Hello,

We rent out robot cells that load machine tools. The grippers come back soaked in coolant, full of fine chips and often knocked. We want a sturdier one: a two-finger pneumatic parallel gripper with a dust cover, whose fingers close by themselves when the air is off. We need 1,500 a year. It is a mid-priced product: we will pay for a longer life, but not for refinement.

It grips rings and housings from the inside, up to 0.8 kg. Each finger moves 7 mm, and pushes outward with 83 N at 0.5 MPa and mid-stroke, 20 mm beyond the cover. For knocks, each finger must bear 255 N along its length, or 3.88 N m about the line of travel. It runs at up to 150 cycles a minute, between -10 and 60 °C, on a single line of dry air, filtered to 5 microns, at 0.25 to 0.6 MPa.

Without hose fittings it must stay within 130 x 85 x 55 mm and 750 g.

It has to fit what we own:
- Robot plates with a 26 mm spigot, 3 mm high, and two M6 screws 36 mm apart.
- Side brackets with two M6 screws 37 mm apart, 36.5 mm from the gripper's rear face, on either side.
- Jaws 24 mm long for fingers of 10 mm (along the travel) by 12 mm, 30 mm between centres when closed. Two M5 screws run along the travel, 6 and 18 mm from the tip.
- M5 hose fittings.
- Round 4 mm cylinder switches that sense 6 mm behind their tip and report open and closed.

Hirers change hoses all the time. A worn hose thread must not write off a unit, and a hose on the wrong port must do no lasting harm. Our workshop must be able to change the cover and the air seals with hand tools.

Regards,
Fleet manager

The designer's answer:

## What the fingers have to bear

A 0.8 kg part weighs 7.8 N. Two jaws at 83 N and a friction of 0.1 hold 2 x 83 x 0.1 = 17 N, so about half is left for acceleration. The grip point lies 33 mm ahead of the line where I can support the fingers. There, 3.88 N m is a side force of 3880 / 33 = 118 N. These knocks size the guide; the grip sizes the cylinder.

## A cylinder that must also load a spring

With one air line, air opens the fingers and a spring closes them. The spring steals thrust from the grip. A 20 mm bore gives 157 N at 0.5 MPa. Even with no spring, seals, linkage and cover would leave about 71 N a finger. A 32 mm bore gives 402 N, far more than the grip needs, and makes the body bigger and heavier. I take 25 mm, which gives 245 N.

The spring is 1.6 mm stainless wire, 19 mm outside, with 4.5 active coils, at 2.4 N/mm. It is compressed 18.1 mm when closed and 26.1 mm when open, so it pushes with 44 and 63 N. I allow 12 N for the greased lip seals.

Piston and 13.9 mm rod are one piece of hard-anodised aluminium. The closed stop is the cap; the open stop is a nitrile ring on the piston. The cap's O-ring and a 26 mm retaining ring close the bore. At 0.6 MPa the ring holds 533 mm² x 0.6 = 320 N.

## Turning one push into two

A wedge between the fingers is the simplest drive. At the same 8:7 travel and a friction of 0.12 it leaves about 76 N a finger, which is too little. Two bell-crank levers slide less under load.

Each lever turns on a 4 mm shaft, 16 mm from the axis. A fork takes the rod's 3 mm cross pin, and a ball 14.5 mm from the pivot drives the finger. A swing of 14 degrees each way gives 2 x 14.5 x sin 14° = 7 mm of finger for 8.0 mm of piston. The forks are 3.4 mm thick on 7 mm levers, so two equal levers pass each other.

At mid-stroke, (245 - 53 - 12) / 2 = 90 N reaches each lever. The ratio 16 / 14.5 makes it 99 N. With 5% lost to friction, 1 N to the rollers and an estimated 4 N to the cover, 89 N remains. The linkage may lose 11% before the grip falls under 83 N.

The levers are stainless 420, hardened. The worst ball load, closed at 0.6 MPa, is about 150 N and bends the arm to about 120 MPa.

## Fingers that do not bind

The grip acts about 29 mm ahead of the ball, which tips the finger with 83 x 29 = 2.4 N m. On a plain slide 24.5 mm long that is 98 N at each end. At a friction of 0.15 it would eat 29 N, a third of the grip. The fingers need rolling support.

The 3.88 N m knock puts 3880 / 16.3 = 238 N on each of a finger's two rows. With the side force, the worst of 3 mm crossed rollers sees about 140 N when closed. It sees some 160 N when open, where the finger stands further from the middle of its rows. That is 1.4 GPa over 1.9 mm of contact. Balls of the same size, sharing the load at 70 N a contact, would reach 4.3 GPa on flat vees and dent them. So each row has six crossed rollers in ground 90 degree vees, and all six stay between both raceways at either end of travel.

Fingers and guide are case-hardened 16MnCr5. Each raceway pair is gauged and gets rollers 0.002 mm oversize, so there is no play and no adjusting strip. The price is that finger, guide and rollers form a matched set. A stamped plate on each finger's outer end keeps the cages in. With the fingers closed, the two fingers' cages meet in the middle and are centred again.

## A cover that follows 7 mm

A flat rubber front would have to stretch from 8 to 15 mm between the gripper's centre and a finger's collar, 88% on every cycle. Instead, a fold 7.5 mm deep sinks round each finger and unrolls. The rubber is fluororubber for the coolant, 0.8 mm thick in the folds and 1.5 mm in the front.

A bead grips a groove round the body and a cuff grips a groove in each finger, so once the jaws are off, the cover comes off without tools. The outer loop of an open fold should hang about 9.3 mm deep, over a guide 10 mm below the front. That is close, and needs testing.

## One body for every mount

The rear is 54 mm in diameter with flats 48 mm apart, which leaves each flat only 25 mm wide. The side brackets need screws 37 mm apart, so the body widens to 74 mm there. The recess for the robot's spigot shares its 26 mm bore with the cap.

Two grooves in one flat take the switches. The magnet's centre moves from 19.1 to 27.0 mm from the rear face, and a switch senses up to 29 mm. The switch bores leave 1.3 mm of wall to the air room and 0.9 mm beside the retaining ring's groove. I accept these thin walls to bring the switches near the magnet.

## Hoses, right and wrong

The rear port takes the air; the front one lets the spring room breathe through a foam disc. Brass adapters carry the M5 threads that hirers wear out, and unscrew from the body. If the hose goes on the front port, a rod seal with its lips toward the spring room keeps the air from blowing up the cover. In heavy coolant a hose on the front adapter can draw breath from a clean place. There is no wiring except that of the optional switches.

## Made at 1,500 a year

A die-casting tool for the body would be spread over few units, and the bores and seats would still need machining. So the body is turned from 6061 bar, milled and hard anodised. Piston, cap and adapters are turned; levers, fingers and guide are milled, hardened and ground where they run. Only the cover, the nitrile ring and the stopper plates get tools. Seals, rollers in cages, magnet, pins and screws are bought.

## Assembly and refurbishing

Rod seal, spring, piston, cap and ring go in from the rear. The levers drop in from the front onto the cross pin, and set screws hold their shafts. Guide and fingers, built up aside, go on over the levers' balls with two dowels and four M3 bolts. The adapters and the cover come last.

To change the piston seal, the workshop removes cover, guide and levers, then the ring and cap. Hand tools do it all.

## Check against the brief

- **Size:** met, 115 x 74 x 48 mm against 130 x 85 x 55.
- **Mass:** estimated at 640 g against 750; to be weighed.
- **Finger travel:** met, 7 mm; the nitrile stop gives a little under pressure.
- **Grip of 83 N, and 0.8 kg:** 89 N calculated; to be tested, since friction decides it.
- **Low pressure:** fully open at 0.25 MPa, about 25 N a finger stands against an estimated 8 N of cover; to be tested. Holding 0.8 kg there is missed: at mid-stroke 2 x 25 x 0.1 = 5 N, under its 7.8 N. That needs a larger bore, or a higher minimum pressure from the buyer.
- **Closing without air:** 44 N of spring against at most 12 N of seal drag; to be tested cold. It grips with only about 20 N a finger, so an outside grip is not rated. If the supply fails, a part held from inside drops; the line needs a non-return valve upstream of its control valve, still to be agreed with the buyer.
- **Knocks:** 255 N is 255 / 6 / cos 45° = 60 N a roller on average, and about 120 N at the end of a row when open, below the 160 N of the twisting case. Met by calculation: 1.4 GPa against the 4 GPa of ISO 76.
- **150 cycles a minute:** at 60 mm/s both strokes take 0.27 s of the 0.40 s; to be tested.
- **Coolant, chips, -10 to 60 °C:** to be tested. Fluororubber stiffens at -10 °C and will take some grip. Only 6 N is spare; if it takes more, the rubber's grade must change.
- **Plates, brackets, jaws, fittings:** met: 26 mm recess 3.5 mm deep, M6 at 36 and 37 mm, 26.5 mm of finger for 24 mm jaws, M5 adapters.
- **Switches:** they fit and reach both end positions; their signal is to be tested.
- **Worn hose threads:** met by the adapters.
- **Hose on the wrong port:** to be tested.
- **Workshop service:** met for cover and seals; worn raceways need a new matched set.
- **Longer life:** not shown. The spring works between about 540 and 770 MPa; its fatigue must be worked out for a number of cycles that the buyer has yet to name.
- **Price:** not costed.

design.py (build123d, millimetres) builds the pieces and their assembly, and ends with product, the parts list, where each made piece names the folder of its shop programs. Its other words: bodies: what moves as one, the first standing still; joins: how the copies of a body hold; joints: a tree, each at 0 in the pose drawn; flexible: thin and springy; stops: copies that meet at the end of a range; loops: pins that close a linkage; springs: their two ends; order: each copy with the way it comes from, and how far; show: about six seconds of the product at work; stands: false if it is held, hung or bolted down; mounted: what a wall, door or bench holds; along: threaded on before the wire is fixed; bends: pressed aside as the other moves; yearly: how many are made in a year; spec: the ratings, loads, sizes and flows of such a product; drives: what moves each axis; tools: tool points with their payload.

FILE: design.py
"""Two-finger pneumatic parallel gripper: 25 mm bore, single-acting, normally closed, with dust cover.

The gripper's own frame: z along the bore from the rear face, x the finger travel, y toward the switch grooves.
"""
from math import asin, copysign, cos, degrees, pi, radians, sin, sqrt, tan

from build123d import *


lead_in = 0.3
edge_break = 0.3

# Body, outside
flats = 48
rear_d, rear_end = 54, 32
wide_d, wide_end = 74, 58
wide_blend, wide_chamfer = 1.5, 0.5
switch_w, switch_depth, switch_length, switch_pitch = 8, 6.5, 33.5, 16
c_slot_neck = 3  # in each groove's floor: the C-slot of a 4 mm round cylinder switch
c_slot_d, c_slot_y, c_slot_open, c_slot_length = 4.2, 14.6, 32, 35  # a switch that senses 6 behind its tip reaches 2 past the magnet
mount_m, mount_thread, mount_bore = 6, 12, 5.1  # M6 from either flat, or M5 bolts right through
mount_pitch, mount_z = 37, 36.5
index_depth = 0.2  # the fine vee line through the left mounting hole of the grooved flat
rear_mount_pitch, rear_mount_drill = 36, 15  # two M6 in the rear face
port_m, port_pitch = 5, 0.8  # M5 x 0.8 air ports, ISO 16030
ports = {"air": (-7, 10.5), "breather": (7, 25.5)}  # y, z
spot_d, spot_x = 10, 23.5
port_thread, port_drill, port_passage, passage_depth = 7.2, 8.4, 2, 14.5

# Fingers
length = 115
finger_w, finger_t, finger_x = 10, 12, 15
finger_stroke = 7
jaw_m, jaw_pitch, jaw_first, jaw_lead = 5, 12, 6, 0.2  # M5 for the jaws
finger_edge = 0.4
slide_l, slide_w, slide_inward = 24.5, 15.6, 2.25  # the finger's slide and its offset from the blade
slide_start, slide_end = 71.8, 77.5
shoulder_w, shoulder_r, shoulder_root = 13, 2, 0.75  # from the slide to the cuff's groove
cuff_groove_w, cuff_groove_depth, cuff_groove_r = 3, 0.5, 1.5

# Dust cover, 55 Shore A
cover_step = 0.5
cover_d, cover_flats, cover_end = wide_d - 2 * cover_step, flats - 2 * cover_step, 87.5
cover_edge = 0.5
band_w, band_h = 3, 0.25  # raised, round the rim
collar_w, collar_t, collar_h, collar_r = 14, 15, 1, 0.5  # the end of each cuff
cover_wall, front_wall, fold_wall = 1.1, 1.5, 0.8  # the fold is as thin as the mould fills
bead_w, bead_h, bead_lead = 2, 1.2, 0.6
bead_grip, cuff_grip = 1, 0.6  # bead and cuffs are so much smaller across than their grooves' floors
bead_nip = 0.2  # the bead's root is so much thicker than its groove is wide
fold_mouth, fold_cuff = (17.5, 14.5, 17, 2), (finger_x, 8.8, 10, 3)  # the sunken fold's two rims: centre x, half sizes in x and y, fullness
fold_depth, fold_round, fold_draft, fold_edge = 7.5, 2.5, 0.03, 0.7  # the depth, and how much of it is the round floor
cuff_z = cover_end + collar_h - cuff_groove_w

# Body, under the cover
lip_d, lip_flats = cover_d - 2 * cover_wall, cover_flats - 2 * cover_wall
seat_d, seat_flats = lip_d - 2 * bead_h, lip_flats - 2 * bead_h
lip_start, lip_end = wide_end + bead_w, 61
nose_d, nose_flats, nose_end = 60, 37, 69

# Levers; pivot, notch, ball and socket are ground
pivot_x, pivot_z = 16, 64
arm = 14.5  # from the pivot to the ball
fork_offset = 3.5  # the notch's line passes so far behind the pivot
swing = degrees(asin(finger_stroke / 2 / arm))
piston_stroke = 2 * pivot_x * tan(radians(swing))
pin_z = pivot_z - piston_stroke / 2 - fork_offset / cos(radians(swing))
tip_x, tip_z = pivot_x - finger_stroke / 2, pivot_z + arm * cos(radians(swing))
lever_t, fork_t = 7, 3.4
hub_d, fork_w, fork_reach, fork_step, fork_heel = 9, 6.6, 19.2, 7.5, 6
notch_w, notch_root, notch_flare = 3.02, 15.1, 0.5
tip_d, arm_neck_d, arm_root_d, arm_root, arm_fillet = 4.98, 3, 5.5, 5, 1.5  # the arm is turned, and ends in a ball
lever_fillet, prong_r = 1.7, 0.8
socket_d, socket_depth, socket_pilot, socket_drill = 5, 8.5, 4.8, 9.3  # the ball's bore in the finger
throat_d, throat_depth = 8.5, 3.4  # the bore's wider mouth, in which the arm swings
lever_slot_w, lever_slot_l, lever_slot_floor = lever_t + 0.2, 56, 52.2
shaft_bore, shaft_d, shaft_l = 4, 3.99, 26
set_m, set_l, set_thread, set_drill = 5, 5, 6.8, 8.1  # a set screw bears on each end of a shaft

# Crossed-roller guide
roller_d, roller_l, rollers_in_row, roller_pitch = 3, 2.8, 6, 3.5
race_preload, race_relief = 0.002, 0.8  # each raceway pair is gauged, and takes the grade of rollers that is so much too large
race_depth = (roller_d - race_preload) / sqrt(2)  # from the row's centre line to the root of each 90 degree vee
race_mouth = 4  # across the countersink that leads the rollers in
cage_t, cage_h, cage_end, cage_play = 0.4, 5.2, 0.4, 0.1
slide_gap, floor_gap = 0.7, 0.3
race_y, race_z = (slide_w + slide_gap) / 2, 74.5
guide_d, guide_h, guide_corner = 66, 8.5, 2
channel_w, channel_floor = slide_w + 2 * slide_gap, slide_start - floor_gap
window_l, window_w, window_r = 15, 7.6, 2.1
bolt_m, bolt_l, bolt_x, bolt_y = 3, 10, 22, 15.2
bolt_clear, bolt_thread, bolt_drill = 3.4, 7, 8.5
bolt_pocket, bolt_sink, bolt_pocket_r = 7, 3.3, 0.75  # open to the side
dowel_d, dowel_l, dowel_in, dowel_drill = 3, 8, 4.5, 5.5
dowel_pilot, dowel_press, dowel_slip = 2.8, 2.97, 3.03
dowels = [(7, 14), (-7, -14)]
stopper_t, stopper_h, stopper_r, stopper_clear = 0.6, 5.2, 1.2, 2.2
stopper_m, stopper_l, stopper_pitch, stopper_thread, stopper_drill, stopper_lead = 2, 3, 6, 3.2, 4, 0.1

# Cylinder
ramp = lambda large, small: (large - small) / 2 / tan(radians(30))  # the length of a lead-in for a seal
bore_d = 25
coat_room = 0.05  # hard anodising closes a hole by half of this
recess_d, recess_depth, recess_end = 26 + coat_room, 3.5, 8.5  # locating recess, 26 H9 after coating
ring_t, ring_groove_d, ring_groove_w, ring_lead_d = 1.2, 27.3, 1.4, 26.7  # DIN 472, 26 x 1.2, with room for the coat
stop_d = 25.3  # the rib that stops the cap
undercut_d, undercut = 26.5, (9.4, 11.6)  # the air passage opens here, clear of the piston seal's lip
cap_z = recess_depth + ring_t
cap_d, cap_boss_d, cap_h, cap_play = 25.9, 12, 6.8, 0.2  # the play lets the ring into its groove
cap_seal, cap_groove_d, cap_groove = (23, 1.5), 23.5, (1.1, 3.1)
piston_z = cap_z + cap_h
piston_d, flange_d, flange_end = 24.8, 24, 10.4
piston_seal_h, piston_groove_d, piston_groove = 2.8, 19, (1.8, 4.95)
core_d, magnet_groove, magnet_h = 18, (6, 9.15), 3
bumper_t, spring_seat_d, spring_seat = 2, 19, 13.2
bore_end = piston_z + flange_end + bumper_t + piston_stroke
rod_bore, rod_d = 14, 13.9
rod_seal_h, rod_groove_d, rod_groove = 2.2, 18, (48.3, 50.8)
pin_d, pin_l, pin_press = 3, 11.8, 2.97  # needle roller DIN 5402
rod_pin = pin_z - piston_z
rod_end, rod_slot_floor, rod_chamfer = rod_pin + 3.3, rod_pin - 5.6, (0.5, 1.2)
spring_pocket_d, spring_floor = 20, 47.1
spring_wire, spring_d, spring_coils, spring_free = 1.6, 19, 4.5, 40.5  # 44 N closed, 63 N open
spring_z = piston_z + spring_seat
spring_fitted = spring_floor - spring_z

# Fittings
adapter_af, adapter_h = 7, 7.5
adapter_male, adapter_relief_d, adapter_relief_w = 6.5, 3.9, 1.3
adapter_thread, adapter_drill, thread_chamfer = 5, 6.2, 0.5
gasket_d, gasket_bore, gasket_t, gasket_fitted = 7.8, 4, 0.6, 0.5  # captive in the stud's relief
filter_d, filter_t = 4, 3.2  # the front adapter's stud squeezes it by a quarter on the port's floor

tap_drill = {2: 1.6, 3: 2.5, 5: 4.2, 6: 5}
drill_point = 118
UP = (Align.CENTER, Align.CENTER, Align.MIN)
DOWN = (Align.CENTER, Align.CENTER, Align.MAX)


def flatted(d, across, corner=0):
    """A circle with two flats."""
    with BuildSketch() as outline:
        Circle(d / 2)
        Rectangle(d + 2, across, mode=Mode.INTERSECT)
        if corner:
            fillet([v for v in outline.vertices() if abs(v.Y) > 1], corner)
    return outline.sketch


def half_section(points):
    """Half of a turned section, from (diameter, z) corners."""
    with BuildSketch(Plane.XZ) as section:
        Polygon(*[(d / 2, z) for d, z in points], align=None)
    return section.sketch


def bored(steps, point=True, mouth=lead_in):
    """The room of a chamfered hole that runs down from z = 0 in (diameter, depth) steps."""
    first, (last, bottom) = steps[0][0], steps[-1]
    corners, top = [(0, 0), (first + 2 * mouth, 0)], mouth
    for d, depth in steps:
        corners += [(d, -top), (d, -depth)]
        top = depth
    corners.append((0, -bottom - point * last / 2 / tan(radians(drill_point / 2))))
    with BuildPart() as hole:
        revolve(half_section(corners), Axis.Z)
    return hole.part


def tapped(m, thread, drill):
    return bored([(m, thread), (tap_drill[m], drill)])


def groove(outer, inner, span):
    return [(outer, span[0]), (inner, span[0]), (inner, span[1]), (outer, span[1])]


def middle(span):
    return sum(span) / 2


def cut_holes(hole, planes):
    """Takes the same hole out of the part that is being built, at each plane."""
    with Locations(*planes):
        add(hole, mode=Mode.SUBTRACT)


ring_end = recess_depth + ring_groove_w
ring_ramp = [(ring_lead_d, ring_end), (recess_d, ring_end + ramp(ring_lead_d, recess_d))]
cap_stop = [(recess_d, recess_end), (stop_d, recess_end + ramp(recess_d, stop_d))]
bore_ramp = [(undercut_d, undercut[1]), (bore_d, undercut[1] + ramp(undercut_d, bore_d))]
body_bore = [
    (recess_d + 2 * wide_chamfer, 0), (recess_d, wide_chamfer), (recess_d, recess_depth), (ring_groove_d, recess_depth), (ring_groove_d, ring_end),
    *ring_ramp, *cap_stop, (stop_d, undercut[0]), (undercut_d, undercut[0]), *bore_ramp, (bore_d, bore_end),
    (spring_pocket_d + 2 * lead_in, bore_end), (spring_pocket_d, bore_end + lead_in), (spring_pocket_d, spring_floor),
    (rod_bore + 2 * lead_in, spring_floor), (rod_bore, spring_floor + lead_in),
    *groove(rod_bore, rod_groove_d, rod_groove), (rod_bore, nose_end)]
body_outside = [
    (rear_d - 2 * edge_break, 0), (rear_d, edge_break), (rear_d, rear_end), (wide_d - 2 * wide_chamfer, rear_end), (wide_d, rear_end + wide_chamfer),
    (wide_d, wide_end - wide_chamfer), (wide_d - 2 * wide_chamfer, wide_end),
    (seat_d, wide_end), (seat_d, lip_start), (lip_d, lip_start), (lip_d, lip_end - wide_chamfer), (lip_d - 2 * wide_chamfer, lip_end),
    (nose_d, lip_end), (nose_d, nose_end)]
body_side = [
    (flats, 0), (flats, wide_end - wide_chamfer), (flats - 2 * wide_chamfer, wide_end),
    (seat_flats, wide_end), (seat_flats, lip_start), (lip_flats, lip_start), (lip_flats, lip_end - wide_chamfer),
    (lip_flats - 2 * wide_chamfer, lip_end), (nose_flats, lip_end), (nose_flats, nose_end)]
bolts = [(sx * bolt_x, sy * bolt_y) for sx in (1, -1) for sy in (1, -1)]


def make_body():
    with BuildPart() as body:
        revolve(half_section(body_outside + body_bore[::-1]), Axis.Z)
        with BuildSketch(Plane.YZ):
            Polygon(*[(w / 2, z) for w, z in body_side], *[(-w / 2, z) for w, z in body_side[::-1]], align=None)
        extrude(amount=wide_d, both=True, mode=Mode.INTERSECT)
        corners = [e for e in body.edges().filter_by(Axis.Z) if abs(e.center().Y) > flats / 2 - 0.01 and abs(e.center().X) > rear_d / 2]
        fillet(corners, wide_blend)

        # Switch grooves
        with BuildSketch(Plane.XZ.offset(-flats / 2)):
            with GridLocations(switch_pitch, 0, 2, 1):
                SlotOverall(2 * switch_length, switch_w, rotation=90)
        extrude(amount=switch_depth, mode=Mode.SUBTRACT)
        with BuildSketch(Plane.XZ.offset(-flats / 2)):
            with GridLocations(switch_pitch, 0, 2, 1):
                SlotOverall(2 * c_slot_open, c_slot_neck, rotation=90)
        extrude(amount=flats / 2 - c_slot_y, mode=Mode.SUBTRACT)
        cut_holes(bored([(c_slot_d, c_slot_length)]), [Plane((s * switch_pitch / 2, c_slot_y, 0), z_dir=(0, 0, -1)) for s in (1, -1)])

        # Index line and mounting holes
        with BuildSketch(Plane.XY.offset(rear_end)):
            with Locations((-mount_pitch / 2, flats / 2)):
                RegularPolygon(index_depth, 4)
        extrude(amount=wide_end - rear_end, mode=Mode.SUBTRACT)
        cut_holes(bored([(mount_m, mount_thread), (mount_bore, flats / 2)], point=False),
                  [Plane((sx * mount_pitch / 2, sy * flats / 2, mount_z), z_dir=(0, sy, 0)) for sx in (1, -1) for sy in (1, -1)])
        cut_holes(tapped(mount_m, mount_thread, rear_mount_drill), [Plane((s * rear_mount_pitch / 2, 0, 0), z_dir=(0, 0, -1)) for s in (1, -1)])

        # Ports, their spot faces and the passages to the bore
        for y, z in ports.values():
            face = Plane((spot_x, y, z), z_dir=(1, 0, 0))
            cut_holes(bored([(port_m, port_thread), (tap_drill[port_m], port_drill)], point=False), [face])
            with Locations(face):
                Cylinder(spot_d / 2, rear_d / 2 - spot_x + 1, align=UP, mode=Mode.SUBTRACT)
                Cylinder(port_passage / 2, passage_depth, align=DOWN, mode=Mode.SUBTRACT)

        # Lever slot, shaft holes and the holes in the guide's seat
        with BuildSketch(Plane.XY.offset(nose_end)):
            SlotOverall(lever_slot_l, lever_slot_w)
        extrude(amount=lever_slot_floor - nose_end, mode=Mode.SUBTRACT)
        chamfer(body.faces().sort_by(Axis.Z)[-1].inner_wires()[0].edges(), lead_in)
        cut_holes(bored([(set_m, set_thread), (tap_drill[set_m], set_drill), (shaft_bore, nose_flats / 2)], point=False),
                  [Plane((sx * pivot_x, sy * nose_flats / 2, pivot_z), z_dir=(0, sy, 0)) for sx in (1, -1) for sy in (1, -1)])
        seat = lambda spots: [Plane((x, y, nose_end)) for x, y in spots]
        cut_holes(tapped(bolt_m, bolt_thread, bolt_drill), seat(bolts))
        cut_holes(bored([(dowel_press, dowel_in), (dowel_pilot, dowel_drill)]), seat(dowels))
    return body.part


cap_rim = recess_end - cap_z - cap_play
cap_outside = [
    (cap_d - 2 * edge_break, 0), (cap_d, edge_break), *groove(cap_d, cap_groove_d, cap_groove),
    (cap_d, cap_rim), (bore_d, cap_rim + ramp(cap_d, bore_d)), (cap_boss_d, cap_rim + ramp(cap_d, bore_d)),
    (cap_boss_d, cap_h - edge_break), (cap_boss_d - 2 * edge_break, cap_h)]


def make_cap():
    with BuildPart() as cap:
        revolve(half_section([(0, 0), *cap_outside, (0, cap_h)]), Axis.Z)
    return cap.part


piston_outside = [
    (piston_d - 2 * edge_break, 0), (piston_d, edge_break), *groove(piston_d, piston_groove_d, piston_groove),
    (piston_d, magnet_groove[0]), (core_d, magnet_groove[0]), (core_d, magnet_groove[1]), (flange_d, magnet_groove[1]),
    (flange_d, flange_end), (core_d, flange_end), (core_d, flange_end + bumper_t), (spring_seat_d, flange_end + bumper_t),
    (spring_seat_d, spring_seat), (rod_d, spring_seat), (rod_d, rod_end - rod_chamfer[1]), (rod_d - 2 * rod_chamfer[0], rod_end)]


def make_piston():
    with BuildPart() as piston:
        revolve(half_section([(0, 0), *piston_outside, (0, rod_end)]), Axis.Z)
        with Locations((0, 0, rod_slot_floor)):
            Box(2 * rod_d, lever_slot_w, rod_d, align=UP, mode=Mode.SUBTRACT)
        cut_holes(bored([(pin_press, rod_d)], point=False), [Plane((0, rod_d / 2, rod_pin), z_dir=(0, 1, 0))])
    return piston.part


def make_bumper():
    with BuildPart() as bumper:
        with BuildSketch():
            Circle(flange_d / 2)
            Circle(core_d / 2, mode=Mode.SUBTRACT)
        extrude(amount=bumper_t)
    return bumper.part


def make_spring():
    with BuildPart() as spring:
        with BuildSketch():
            Circle(spring_d / 2)
            Circle(spring_d / 2 - spring_wire, mode=Mode.SUBTRACT)
        extrude(amount=spring_fitted)
    return spring.part


def lever_outline(arm_end=arm_root):
    """The pivot at the origin, the fork toward -x, the arm's square foot toward +y."""
    front, back = fork_w / 2 - fork_offset, -fork_w / 2 - fork_offset
    with BuildSketch() as outline:
        Circle(hub_d / 2)
        Polygon((0, front), (-fork_reach, front), (-fork_reach, back), (-fork_heel, back), (0, -fork_offset), align=None)
        Rectangle(lever_t, arm_end, align=(Align.CENTER, Align.MIN))
        fillet(outline.vertices().group_by(Axis.X)[0], prong_r)
        fillet([v for v in outline.vertices() if v.X > -hub_d and 1e-6 < abs(v.Y) and v.Y < arm_end - 0.01], lever_fillet)
    return outline.sketch


def arm_section(ball=tip_d):
    """Half of the arm, along y: a cone, a rounded neck and the ball."""
    neck = arm - sqrt(tip_d ** 2 - arm_neck_d ** 2) / 2
    with BuildSketch() as section:
        Polygon((0, arm_root), (arm_root_d / 2, arm_root), (arm_neck_d / 2, neck), (0, arm), align=None)
        with Locations((0, arm)):
            Circle(ball / 2)
        Rectangle(ball, 4 * arm, align=(Align.MAX, Align.CENTER), mode=Mode.SUBTRACT)
        fillet([v for v in section.vertices() if v.X > 1 and arm_root + 1 < v.Y < arm - 1], arm_fillet)
    return section.sketch


def make_lever():
    with BuildPart() as lever:
        extrude(lever_outline(), amount=lever_t)
        chamfer([e for e in lever.faces().filter_by(Plane.XY).edges() if e.center().Y < arm_root - 0.01], lead_in)
        revolve(Pos(0, 0, lever_t / 2) * arm_section(), Axis((0, 0, lever_t / 2), (0, 1, 0)))
        with Locations((-fork_step, -fork_offset, fork_t)):
            Box(fork_reach, 2 * fork_w, lever_t, align=(Align.MAX, Align.CENTER, Align.MIN), mode=Mode.SUBTRACT)
        with BuildSketch():
            with Locations((-fork_reach, -fork_offset)):
                SlotCenterToCenter(2 * (fork_reach - notch_root), notch_w)
                RegularPolygon(notch_w / 2 + notch_flare, 4)
        extrude(amount=lever_t, mode=Mode.SUBTRACT)
        cut_holes(bored([(shaft_bore, lever_t / 2)], point=False), [Plane((0, 0, lever_t)), Plane((0, 0, 0), z_dir=(0, 0, -1))])
    return lever.part


def make_lever_shaft():
    with BuildPart() as shaft:
        Cylinder(shaft_d / 2, shaft_l)
        chamfer(shaft.edges().filter_by(GeomType.CIRCLE), lead_in)
    return shaft.part


def raceways(height):
    """The room of both roller rows: facing vees, each with a grinding relief at its root."""
    with BuildSketch(Plane.YZ) as section:
        with Locations((race_y, height), (-race_y, height)):
            RegularPolygon(race_depth, 4)
            Rectangle(2 * race_depth, race_relief)
    return section.sketch


def race_mouths(ends, height, proud=0):
    """Countersinks the raceways at each end x; proud: how far the end stands beyond x beside them."""
    reach = race_mouth / 2 + proud
    with Locations(*[Plane((x + copysign(proud, x), y, height), z_dir=(-x, 0, 0)) for x in ends for y in (race_y, -race_y)]):
        Cone(reach, 0, reach, align=UP, mode=Mode.SUBTRACT)


race_end = sqrt((guide_d / 2) ** 2 - race_y ** 2)


def make_guide():
    """Its seat on the body at z = 0."""
    with BuildPart() as guide:
        extrude(flatted(guide_d, nose_flats, guide_corner), amount=guide_h)
        with Locations((0, 0, channel_floor - nose_end)):
            Box(2 * guide_d, channel_w, guide_h, align=UP, mode=Mode.SUBTRACT)
        extrude(raceways(race_z - nose_end), amount=guide_d, both=True, mode=Mode.SUBTRACT)
        race_mouths((race_end, -race_end), race_z - nose_end, guide_d / 2 - race_end)
        with BuildSketch():
            with GridLocations(2 * pivot_x, 0, 2, 1):
                RectangleRounded(window_l, window_w, window_r)
        extrude(amount=guide_h, mode=Mode.SUBTRACT)
        chamfer([e for w in guide.faces().sort_by(Axis.Z)[0].inner_wires() for e in w.edges()], lead_in)
        with BuildSketch(Plane.XY.offset(guide_h)):
            with GridLocations(2 * bolt_x, nose_flats, 2, 2):
                SlotCenterToCenter(nose_flats - 2 * bolt_y, bolt_pocket, rotation=90)
        extrude(amount=-bolt_sink, mode=Mode.SUBTRACT)
        fillet([e for e in guide.edges() if abs(e.center().Z - guide_h + bolt_sink) < 0.01 and channel_w / 2 + race_depth < abs(e.center().Y) < nose_flats / 2 - 0.01], bolt_pocket_r)
        with Locations(*[(x, y, guide_h) for x, y in bolts]):
            Hole(bolt_clear / 2)
        cut_holes(bored([(dowel_slip, guide_h)], point=False), [Plane((x, y, 0), z_dir=(0, 0, -1)) for x, y in dowels])
    return guide.part


slide_ends = (-slide_inward - slide_l / 2, -slide_inward + slide_l / 2)
jaw_holes = [length - jaw_first - k * jaw_pitch - slide_start for k in range(2)]


def cuff_seat(under=0):
    """The floor of a finger's groove, or so much smaller across."""
    across = 2 * cuff_groove_depth + under
    with BuildSketch(mode=Mode.PRIVATE) as seat:
        RectangleRounded(finger_w - across, finger_t - across, cuff_groove_r)
    return seat.sketch


def make_finger():
    """The blade on the z axis, the slide's underside at z = 0, +x outward."""
    with BuildPart() as finger:
        with Locations((-slide_inward, 0)):
            Box(slide_l, slide_w, slide_end - slide_start, align=UP)
        with BuildSketch():
            RectangleRounded(shoulder_w, shoulder_w, shoulder_r)
        extrude(amount=cuff_z - slide_start)
        fillet(finger.faces().filter_by(Plane.XY).sort_by(Axis.Z)[1].inner_wires()[0].edges(), shoulder_root)
        extrude(cuff_seat(), amount=length - slide_start)
        with BuildSketch(Plane.XY.offset(length - slide_start)):
            RectangleRounded(finger_w, finger_t, finger_edge)
        extrude(amount=cuff_z + cuff_groove_w - length)
        chamfer(finger.faces().sort_by(Axis.Z)[-1].edges(), edge_break)

        # Raceways, and the socket for the lever's ball
        extrude(raceways(race_z - slide_start), amount=slide_l, both=True, mode=Mode.SUBTRACT)
        race_mouths(slide_ends, race_z - slide_start)
        socket = Plane((tip_x - finger_x, 0, 0), z_dir=(0, 0, -1))
        cut_holes(bored([(throat_d, throat_depth)]), [socket])
        cut_holes(bored([(socket_d, socket_depth), (socket_pilot, socket_drill)]), [socket])

        # Holes for the jaw and the stopper plate
        cut_holes(bored([(jaw_m, finger_w / 2)], point=False, mouth=jaw_lead),
                  [Plane((s * finger_w / 2, 0, z), z_dir=(s, 0, 0)) for z in jaw_holes for s in (1, -1)])
        cut_holes(bored([(stopper_m, stopper_thread), (tap_drill[stopper_m], stopper_drill)], mouth=stopper_lead),
                  [Plane((slide_ends[1], s * stopper_pitch / 2, race_z - slide_start), z_dir=(1, 0, 0)) for s in (1, -1)])
    return finger.part


stopper_point = race_y + stopper_r * sqrt(2)
stopper_corners = [(stopper_point, 0), (stopper_point - stopper_h / 2, stopper_h / 2), (stopper_h / 2 - stopper_point, stopper_h / 2),
                   (-stopper_point, 0), (stopper_h / 2 - stopper_point, -stopper_h / 2), (stopper_point - stopper_h / 2, -stopper_h / 2)]


def make_stopper_plate():
    with BuildPart() as plate:
        with BuildSketch() as outline:
            Polygon(*stopper_corners, align=None)
            fillet(outline.vertices(), stopper_r)
            with GridLocations(stopper_pitch, 0, 2, 1):
                Circle(stopper_clear / 2, mode=Mode.SUBTRACT)
        extrude(amount=stopper_t)
    return plate.part


cover_h, bead_top, cuff_h = cover_end - wide_end, bead_w + bead_nip, cuff_z - wide_end


def oval(x, half_x, half_y, full):
    """An ellipse if full is 2."""
    turns = [k * pi / 8 for k in range(9)]
    rim = [(cos(t), sin(t), (abs(cos(t)) ** full + sin(t) ** full) ** (-1 / full)) for t in turns]
    with BuildSketch(mode=Mode.PRIVATE) as outline:
        with BuildLine():
            for s in (1, -1):
                Spline([(x + s * half_x * r * c, s * half_y * r * v) for c, v, r in rim], tangents=[(0, s), (0, -s)])
        make_face()
    return outline.sketch


def fold(wall, mouth_z, cuff_top):
    """The room of one fold, grown by wall: over the mouth's rounded rim, down round the floor and up onto the cuff."""
    knee = cover_h - fold_depth + fold_round

    def side(rim, way, top):
        """Rows of (z, centre x, half sizes, fullness) from the knee upward."""
        x, half_x, half_y, full = rim
        rise = [(knee + (top - fold_edge - knee) * k / 4, 0) for k in range(4)]
        rise += [(top - fold_edge * (1 - sin(radians(a))), fold_edge * (1 - cos(radians(a)))) for a in (0, 30, 60)]
        rise += [(top + 0.1, 1.2 * fold_edge) if way > 0 else (top, fold_edge)]
        rise = [(z, way * (wall + flare - fold_draft * (cover_h - z))) for z, flare in rise]
        return [(z, x, half_x + grown, half_y + grown, full) for z, grown in rise]

    outer, inner = side(fold_mouth, 1, mouth_z), side(fold_cuff, -1, cuff_top)
    floor = [(knee - (fold_round + wall) * sin(t), *(u + (v - u) * (1 - cos(t)) / 2 for u, v in zip(outer[0][1:], inner[0][1:])))
             for t in (k * pi / 10 for k in range(1, 10))]
    with BuildPart(mode=Mode.PRIVATE) as room:
        for z, *rim in outer[::-1] + floor + inner:
            with BuildSketch(Plane.XY.offset(z)):
                add(oval(*rim))
        loft()
    return room.part


def cover_skin():
    """The cover's outside, with the sunken fold round each cuff; its rim at z = 0."""
    trough = fold(0, cover_h, cover_h)
    with BuildPart() as skin:
        extrude(flatted(cover_d, cover_flats, wide_blend), amount=cover_h)
        fillet(skin.faces().sort_by(Axis.Z)[-1].edges(), cover_edge)
        extrude(flatted(cover_d + 2 * band_h, cover_flats + 2 * band_h, wide_blend + band_h), amount=band_w)
        with PolarLocations(0, 2):
            add(trough, mode=Mode.SUBTRACT)
        with BuildSketch(Plane.XY.offset(cuff_h)):
            with GridLocations(2 * finger_x, 0, 2, 1):
                RectangleRounded(collar_w, collar_t, collar_r)
        extrude(amount=cuff_groove_w)
    return skin.part


def cover_room():
    """The cover's inside, with its bead and the two finger openings; all three have lead-ins."""
    backing = fold(fold_wall, cover_h - front_wall, cuff_h)
    with BuildPart() as room:
        with BuildSketch(Plane.XY.offset(bead_top)):
            add(flatted(lip_d, lip_flats))
        extrude(amount=cover_h - front_wall - bead_top)
        with PolarLocations(0, 2):
            add(backing, mode=Mode.SUBTRACT)
        for z, grown in ((0, 2 * bead_lead), (bead_lead, 0), (bead_top - bead_lead, 0), (bead_top, 2 * bead_lead)):
            with BuildSketch(Plane.XY.offset(z)):
                add(flatted(seat_d - bead_grip + grown, seat_flats - bead_grip + grown))
        loft(ruled=True)
        for x in (finger_x, -finger_x):
            for z, under in ((cuff_h, -2 * cuff_groove_depth), (cuff_h + cuff_groove_w / 3, cuff_grip), (cuff_h + cuff_groove_w, cuff_grip)):
                with BuildSketch(Plane((x, 0, z))):
                    add(cuff_seat(under))
            loft(ruled=True)
    return room.part


def make_dust_cover():
    with BuildPart() as cover:
        add(cover_skin())
        add(cover_room(), mode=Mode.SUBTRACT)
    return cover.part


def make_port_adapter():
    """Its shoulder at z = 0, the male thread toward -z."""
    with BuildPart() as adapter:
        with BuildSketch():
            RegularPolygon(adapter_af / 2, 6, major_radius=False)
        extrude(amount=adapter_h)
        revolve(half_section([(0, 0), (adapter_relief_d, 0), (adapter_relief_d, -adapter_relief_w), (port_m, -adapter_relief_w),
                              (port_m, thread_chamfer - adapter_male), (port_m - 2 * thread_chamfer, -adapter_male), (0, -adapter_male)]), Axis.Z)
        cut_holes(tapped(port_m, adapter_thread, adapter_drill), [Plane((0, 0, adapter_h))])
        Cylinder(port_passage / 2, 2 * adapter_h, mode=Mode.SUBTRACT)
    return adapter.part


# Bought parts

def make_o_ring(bore, cord):
    with BuildPart() as ring:
        Torus((bore + cord) / 2, cord / 2)
    return ring.part


def make_lip_seal(inner, outer, high):
    """A U-cup for the room between two diameters, as moulded: its lips at z = 0 stand a tenth of its section into either side."""
    at = lambda share: inner + share * (outer - inner)
    lip = [(0.08, high), (0.08, 0.55 * high), (-0.08, 0.15 * high), (0.02, 0), (0.16, 0), (0.4, 0.55 * high)]
    with BuildPart() as seal:
        revolve(half_section([(at(share), z) for share, z in lip] + [(at(1 - share), z) for share, z in lip[::-1]]), Axis.Z)
    return seal.part


# A cage is cut so long that, with the fingers closed, it reaches from its stopper plate to the other finger's cage.
# Each closing centres both, and an opening finger has no stop that could drag its rollers.
cage_span = (cage_play, finger_x + slide_ends[1] - cage_play)
roller_places = [Pos(cage_span[1] - cage_end - roller_d / 2 - k * roller_pitch, 0, 0) * Rot(45 * (-1) ** k, 0, 0) for k in range(rollers_in_row)]


def make_roller_cage():
    with BuildPart() as cage:
        with Locations((middle(cage_span), 0, 0)):
            Box(cage_span[1] - cage_span[0], cage_t, cage_h)
        with Locations(*roller_places):
            Cylinder(roller_d / 2 + 0.02, roller_l + 0.04, mode=Mode.SUBTRACT)
    return cage.part


def make_washer(outer, inner, thickness):
    with BuildPart() as washer:
        Cylinder(outer / 2, thickness, align=UP)
        if inner:
            Hole(inner / 2)
    return washer.part


def make_magnet():
    with BuildPart() as magnet:
        add(make_washer(flange_d, core_d, magnet_h))
        Box(flange_d, 0.5, magnet_h, align=(Align.MIN, Align.CENTER, Align.MIN), mode=Mode.SUBTRACT)
    return magnet.part


def make_retaining_ring():
    lug_r, lug_at, eye_d, opening = 1.9, 11.1, 2, 22
    with BuildPart() as ring:
        with BuildSketch():
            Circle(ring_groove_d / 2)
            with Locations((0, -0.6)):
                Circle(ring_groove_d / 2 - 2.2, mode=Mode.SUBTRACT)
            reach = ring_groove_d * sin(radians(opening)), -ring_groove_d * cos(radians(opening))
            Polygon((0, 0), (-reach[0], reach[1]), reach, align=None, mode=Mode.SUBTRACT)
            with PolarLocations(lug_at, 2, start_angle=-90 - opening - 8, angular_range=2 * (opening + 8), endpoint=True):
                Circle(lug_r)
                Circle(eye_d / 2, mode=Mode.SUBTRACT)
        extrude(amount=ring_t)
    return ring.part


def make_pin(d, long):
    with BuildPart() as pin:
        Cylinder(d / 2, long, align=UP)
        chamfer(pin.edges().filter_by(GeomType.CIRCLE), lead_in)
    return pin.part


def make_screw(m, long, head=None, key=None, key_depth=0):
    """A socket screw: head (diameter, height), or none for a set screw."""
    with BuildPart() as screw:
        Cylinder(m / 2, long, align=DOWN)
        chamfer(screw.edges().sort_by(Axis.Z)[0], 0.12 * m)
        if head:
            Cylinder(head[0] / 2, head[1], align=UP)
            chamfer(screw.edges().sort_by(Axis.Z)[-1], 0.25)
        with BuildSketch(Plane.XY.offset(head[1] if head else 0)):
            RegularPolygon(key / 2, 6, major_radius=False)
        extrude(amount=-key_depth, mode=Mode.SUBTRACT)
    return screw.part


def make_pan_screw():
    with BuildPart() as screw:
        revolve(half_section([(0, -stopper_l), (1.5, -stopper_l), (stopper_m, 0.24 - stopper_l), (stopper_m, 0), (4, 0), (4, 0.72), (3.4, 1.25), (2.4, 1.6), (0, 1.6)]), Axis.Z)
        with BuildSketch(Plane.XY.offset(1.6)):
            Rectangle(2, 0.45)
            Rectangle(0.45, 2)
        extrude(amount=-0.9, mode=Mode.SUBTRACT)
    return screw.part


# The gripper lies on its plain flat, the fingers toward -y.
lying = Pos(0, 0, flats / 2) * Rot(90, 0, 0)
sides = [lying, lying * Rot(0, 0, 180)]  # right, left


def spot(x, y, z):
    return [x, -z, flats / 2 + y]


if __name__ == "__main__":
    finger, lever, shaft, plate, adapter = make_finger(), make_lever(), make_lever_shaft(), make_stopper_plate(), make_port_adapter()
    roller, cage, pan_screw, dowel = make_pin(roller_d, roller_l), make_roller_cage(), make_pan_screw(), make_pin(dowel_d, dowel_l)
    bolt, set_screw = make_screw(bolt_m, bolt_l, (5.5, 3), 2.5, 1.65), make_screw(set_m, set_l, None, 2.5, 1.95)
    gasket = make_washer(gasket_d, gasket_bore, gasket_t)
    on_piston = lying * Pos(0, 0, piston_z)
    port_faces = [lying * Plane((spot_x, y, z), x_dir=(0, 1, 0), z_dir=(1, 0, 0)).location for y, z in ports.values()]
    slide_faces = [side * Plane((finger_x + slide_ends[1], 0, race_z), x_dir=(0, 1, 0), z_dir=(1, 0, 0)).location for side in sides]
    rows = [side * Pos(0, s * race_y, race_z) for side in sides for s in (1, -1)]
    pivots = [side * Pos(pivot_x, 0, pivot_z) * Rot(90, 0, 0) for side in sides]
    assembly = Compound(children=[
        lying * make_body(),  # Body-1
        lying * Pos(0, 0, wide_end) * make_dust_cover(),  # Dust cover-1
        *[side * Pos(finger_x, 0, slide_start) * finger for side in sides],  # Finger
        *[face * Pos(0, 0, gasket_fitted) * adapter for face in port_faces],  # Port adapter
        *[face * Pos(0, 0, (gasket_fitted - gasket_t) / 2) * gasket for face in port_faces],  # Port gasket
        port_faces[1] * Pos(0, 0, -port_drill) * make_washer(filter_d, 0, filter_t),  # Breather filter-1
        lying * Pos(0, 0, cap_z) * make_cap(),  # Cap-1
        lying * Pos(0, 0, cap_z + middle(cap_groove)) * make_o_ring(*cap_seal),  # Cap seal-1
        lying * Pos(0, 0, recess_depth) * make_retaining_ring(),  # Retaining ring-1
        on_piston * make_piston(),  # Piston-1
        on_piston * Pos(0, 0, middle(piston_groove) - piston_seal_h / 2) * make_lip_seal(piston_groove_d, bore_d, piston_seal_h),  # Piston seal-1
        on_piston * Pos(0, 0, middle(magnet_groove) - magnet_h / 2) * make_magnet(),  # Magnet-1
        on_piston * Pos(0, 0, flange_end) * make_bumper(),  # Bumper-1
        on_piston * Pos(0, pin_l / 2, rod_pin) * Rot(90, 0, 0) * make_pin(pin_d, pin_l),  # Rod pin-1
        lying * Pos(0, 0, spring_z) * make_spring(),  # Closing spring-1
        lying * Pos(0, 0, middle(rod_groove) - rod_seal_h / 2) * make_lip_seal(rod_bore, rod_groove_d, rod_seal_h),  # Rod seal-1
        *[pivot * Rot(0, 0, swing) * Pos(0, 0, -lever_t / 2) * lever for pivot in pivots],  # Lever
        *[pivot * shaft for pivot in pivots],  # Lever shaft
        *[pivot * Rot(turn, 0, 0) * Pos(0, 0, shaft_l / 2 + set_l) * set_screw for pivot in pivots for turn in (0, 180)],  # Set screw
        lying * Pos(0, 0, nose_end) * make_guide(),  # Guide-1
        *[lying * Pos(x, y, nose_end - dowel_in) * dowel for x, y in dowels],  # Dowel
        *[lying * Pos(x, y, nose_end + guide_h - bolt_sink) * bolt for x, y in bolts],  # Guide bolt
        *[row * place * Pos(0, 0, -roller_l / 2) * roller for row in rows for place in roller_places],  # Roller
        *[row * cage for row in rows],  # Roller cage
        *[face * plate for face in slide_faces],  # Stopper plate
        *[face * Pos(s * stopper_pitch / 2, 0, stopper_t) * pan_screw for face in slide_faces for s in (1, -1)],  # Stopper screw
    ])


def copies(name, first, last):
    return [f"{name}-{k}" for k in range(first, last + 1)]


def step(names, way, travel):
    return {"put": names if isinstance(names, list) else [names], "from": way, "travel": travel}


FRONT, REAR, TOP, BOTTOM, RIGHT, LEFT = [0, -1, 0], [0, 1, 0], [0, 0, 1], [0, 0, -1], [1, 0, 0], [-1, 0, 0]
hands = [("right", 1, 1), ("left", -1, 2)]  # name, sign of x, number of the copy
fork_way = lambda s: [s * cos(radians(swing)), -sin(radians(swing)), 0]
thrust = lambda bar: round(bar / 10 * pi / 4 * bore_d ** 2)
grip_force, grip_z = 83, cover_end + 20  # rated N a finger, outward, at 0.5 MPa and mid-stroke
seal_drag, cover_drag = 12, 4  # N: both greased lip seals at 0.5 MPa; one fold of the cover at mid-stroke (8 fully open)
cage_unit = "crossed-roller cage, stainless strip with 6 graded rollers 3 x 2.8 at 3.5 pitch, cut to length"


def caged_row(k):
    return [f"Roller cage-{k}", *copies("Roller", rollers_in_row * (k - 1) + 1, rollers_in_row * k)]


def finger_steps(s, n):
    """The finger goes into the channel, a filled cage into each raceway, and the plate shuts them in."""
    out = [s, 0, 0]
    return [step(f"Finger-{n}", out, 40), *[step(caged_row(k), out, 35) for k in (2 * n - 1, 2 * n)],
            step(f"Stopper plate-{n}", out, 15), step(copies("Stopper screw", 2 * n - 1, 2 * n), out, 15)]


# Supply: air at 0.25 to 0.6 MPa to the rear port, from a three-port valve outside; venting it closes the fingers.
# The spring room breathes through the filter in the front port. There are no electrics: position switches for the two grooves are an option.
# Bore, rod, seals, raceways and the levers' notches, shafts and balls are greased for life at assembly; the cuffs go on with a film of silicone grease.
product = {
    "name": "Pneumatic parallel gripper with dust cover, 25 mm bore, normally closed",
    "yearly": 1500,
    "pieces": {
        "Body": {"folder": "body", "material": "aluminium 6061-T6", "finish": "anodised aluminium"},
        "Dust cover": {"folder": "dust_cover", "material": "rubber FKM", "finish": "#3e3f43 rubber"},
        "Finger": {"folder": "finger", "material": "case-hardening steel 16MnCr5", "finish": "blackened steel"},
        "Guide": {"folder": "guide", "material": "case-hardening steel 16MnCr5", "finish": "blackened steel"},  # hardened
        "Lever": {"folder": "lever", "material": "stainless steel 420", "finish": "stainless steel"},
        "Lever shaft": {"folder": "lever_shaft", "material": "stainless steel 420", "finish": "stainless steel"},
        "Piston": {"folder": "piston", "material": "aluminium 6061-T6", "finish": "anodised aluminium"},
        "Cap": {"folder": "cap", "material": "aluminium 6061-T6", "finish": "anodised aluminium"},
        "Bumper": {"folder": "bumper", "material": "rubber NBR", "finish": "#c8a050 rubber"},
        "Closing spring": {"folder": "closing_spring", "material": "stainless steel 304", "finish": "stainless steel"},
        "Stopper plate": {"folder": "stopper_plate", "material": "stainless spring steel 301", "finish": "stainless steel"},
        "Port adapter": {"folder": "port_adapter", "material": "brass C360", "finish": "nickel",
                         "threads": [{"male": True, "d": port_m, "pitch": port_pitch, "from": [0, 0, -adapter_relief_w], "to": [0, 0, -adapter_male]}]},
        "Breather filter": {"bought": "porous air filter disc 4 x 3.2, polyvinyl formal foam", "material": "foam", "finish": "white plastic"},
        "Port gasket": {"bought": "captive sealing washer for M5 air fittings, 7.8 x 4 x 0.6", "material": "rubber NBR"},  # nitrile on a stainless core
        "Piston seal": {"bought": "pneumatic piston lip seal (U-cup) 25 x 19 x 2.8", "material": "rubber NBR"},
        "Rod seal": {"bought": "pneumatic rod lip seal (U-cup) 14 x 18 x 2.2", "material": "rubber NBR"},  # its lips face the spring room, and keep air on the front port out of the cover
        "Cap seal": {"bought": "ORING 23x1.5", "material": "rubber NBR"},
        "Magnet": {"bought": "rubber-bonded ring magnet 24 x 18 x 3, slit", "material": "rubber NBR", "finish": "#4a3a32 rubber", "grams": 2.2},  # ferrite in rubber
        "Retaining ring": {"bought": "internal retaining ring (circlip) DIN 472 26 x 1.2", "material": "spring steel", "finish": "nickel", "flexible": True},
        "Rod pin": {"bought": "needle roller DIN 5402 3 x 11.8, hardened", "material": "bearing steel 100Cr6", "finish": "steel"},
        "Dowel": {"bought": "ISO2338 3x8"},
        "Guide bolt": {"bought": "ISO4762 M3x10"},
        "Set screw": {"bought": "ISO4026 M5x5"},
        "Roller": {"bought": cage_unit, "material": "bearing steel 100Cr6", "finish": "chrome"},
        "Roller cage": {"bought": cage_unit, "material": "stainless steel 304", "finish": "stainless steel"},
        "Stopper screw": {"bought": "ISO7045 M2x3"},
    },
    "bodies": {
        "frame": ["Body-1"],
        "piston": ["Piston-1", "Piston seal-1", "Magnet-1", "Bumper-1", "Rod pin-1"],
        **{f"{name} lever": [f"Lever-{n}"] for name, s, n in hands},
        **{f"{name} finger": [f"Finger-{n}", f"Stopper plate-{n}", *copies("Stopper screw", 2 * n - 1, 2 * n), *caged_row(2 * n - 1), *caged_row(2 * n)]
           for name, s, n in hands},
    },
    "joins": [["Rod pin-1", "Piston-1", "press"], ["Dowel-1", "Body-1", "press"], ["Dowel-2", "Body-1", "press"],
              ["Retaining ring-1", "Body-1", "snap"], ["Dust cover-1", "Body-1", "snap"]],
    "joints": [
        {"name": "piston", "type": "slide", "on": "frame", "moves": "piston", "at": spot(0, 0, piston_z), "axis": FRONT, "range": [0, piston_stroke]},
        *[{"name": f"{name} lever", "type": "hinge", "on": "frame", "moves": f"{name} lever", "at": spot(s * pivot_x, 0, pivot_z),
           "axis": [0, 0, s], "range": [0, 2 * swing]} for name, s, n in hands],
        *[{"name": f"{name} finger", "type": "slide", "on": "frame", "moves": f"{name} finger", "at": spot(s * finger_x, 0, race_z),
           "axis": [s, 0, 0], "range": [0, finger_stroke]} for name, s, n in hands],
    ],
    "loops": [
        *[{"type": "slot", "between": [f"{name} lever", "piston"], "at": spot(0, 0, pin_z), "axis": TOP, "along": fork_way(s)} for name, s, n in hands],
        *[{"type": "slot", "between": [f"{name} finger", f"{name} lever"], "at": spot(s * tip_x, 0, tip_z), "axis": TOP, "along": FRONT} for name, s, n in hands],
    ],
    "stops": [{"joint": "piston", "at": 0, "between": ["Piston-1", "Cap-1"]},
              {"joint": "piston", "at": piston_stroke, "between": ["Bumper-1", "Body-1"]}],
    "springs": [{"copy": "Closing spring-1", "from": ["piston", spot(0, 0, spring_z)], "to": ["frame", spot(0, 0, spring_floor)]}],
    # The cover is fast to the body and to both fingers: each cuff sits in its finger's groove and goes with it while the fold unrolls
    "bends": [["Dust cover-1", f"Finger-{n}"] for name, s, n in hands],
    # Bare thrust, opening only: spring and seals take about 65 N of it. The spring alone closes, with about 20 N a finger.
    "drives": [{"joint": "piston", "by": ["Body-1", "Piston-1"], "rated": thrust(5), "peak": thrust(6), "speed": 60}],
    "tools": [{"on": "Finger-1", "at": spot(finger_x, 0, grip_z), "payload_kg": 0.8}],  # gripped from inside, with the air on; the spring alone holds 0.2 kg from outside
    "order": [
        {"put": ["Body-1"]},
        step("Rod seal-1", REAR, 60),
        step(copies("Dowel", 1, 2), FRONT, 15),
        step("Closing spring-1", REAR, 55),
        {"group": "piston", "steps": [{"put": ["Piston-1"]}, step("Magnet-1", FRONT, 55), step("Bumper-1", FRONT, 50),
                                      step("Piston seal-1", REAR, 10), step("Rod pin-1", TOP, 20)]},
        step("@piston", REAR, 70),
        {"group": "cap", "steps": [{"put": ["Cap-1"]}, step("Cap seal-1", REAR, 10)]},
        step("@cap", REAR, 20),
        step("Retaining ring-1", REAR, 10),
        *[{"put": [f"Lever-{n}"], "path": [[4.3 * v for v in fork_way(s)], [0, -25, 0]]} for name, s, n in hands],
        step(["Set screw-1", "Set screw-4"], BOTTOM, 15),
        step(copies("Lever shaft", 1, 2), TOP, 45),
        step(["Set screw-2", "Set screw-3"], TOP, 15),
        {"group": "guide", "steps": [{"put": ["Guide-1"]}, *[move for name, s, n in hands for move in finger_steps(s, n)]]},
        step("@guide", FRONT, 20),
        step(copies("Guide bolt", 1, 4), FRONT, 50),
        step("Breather filter-1", RIGHT, 25),
        *[move for n in (1, 2) for move in (
            {"group": f"fitting {n}", "steps": [{"put": [f"Port adapter-{n}"]}, step(f"Port gasket-{n}", LEFT, 10)]}, step(f"@fitting {n}", RIGHT, 20))],
        step("Dust cover-1", FRONT, 60),
    ],
    "show": [move for seconds in (1.5, 1, 0.5) for move in ({"move": {"piston": piston_stroke}, "seconds": seconds}, {"move": {"piston": 0}, "seconds": seconds})],
    "stands": False,
    "mounted": ["Body-1"],
    "spec": {
        "grams": 640,
        "size": [wide_d, length, flats],
        "mates": [["Body-1", "M6"], ["Finger-1", "M5"], ["Finger-2", "M5"], ["Port adapter-1", "M5"], ["Port adapter-2", "M5"]],
        # One piston drives both fingers at once, so each entry carries the grip and the fold of both.
        "work": [{"drive": "piston", "by": "fluid", "out": f"{name} finger", "travel": finger_stroke, "newtons": 2 * (grip_force + cover_drag),
                  "rated": thrust(5) - seal_drag} for name, s, n in hands],
        "loads": [{"in": "Body-1", "bar": 6},
                  *[{"on": f"Finger-{n}", "newtons": grip_force, "way": [-s, 0, 0], "at": spot(s * (finger_x + finger_w / 2), 0, grip_z)} for name, s, n in hands],
                  {"on": "Finger-1", "newtons": 255, "way": FRONT, "at": spot(finger_x, 0, grip_z)},
                  {"on": "Finger-2", "newtons": round(3880 / (grip_z - race_z)), "way": TOP, "at": spot(-finger_x, 0, grip_z)}],  # 3.88 N m of roll
        "flows": [{"of": "air", "bar": 6, "in": spot(spot_x + adapter_h - 1, *ports["air"]), "out": spot(-9, 0, piston_z - 0.6), "bore": 1},
                  {"of": "air", "bar": 0, "in": spot(-11, 0, bore_end - 3), "out": spot(spot_x + adapter_h - 1, *ports["breather"]), "bore": 1}],
    },
}
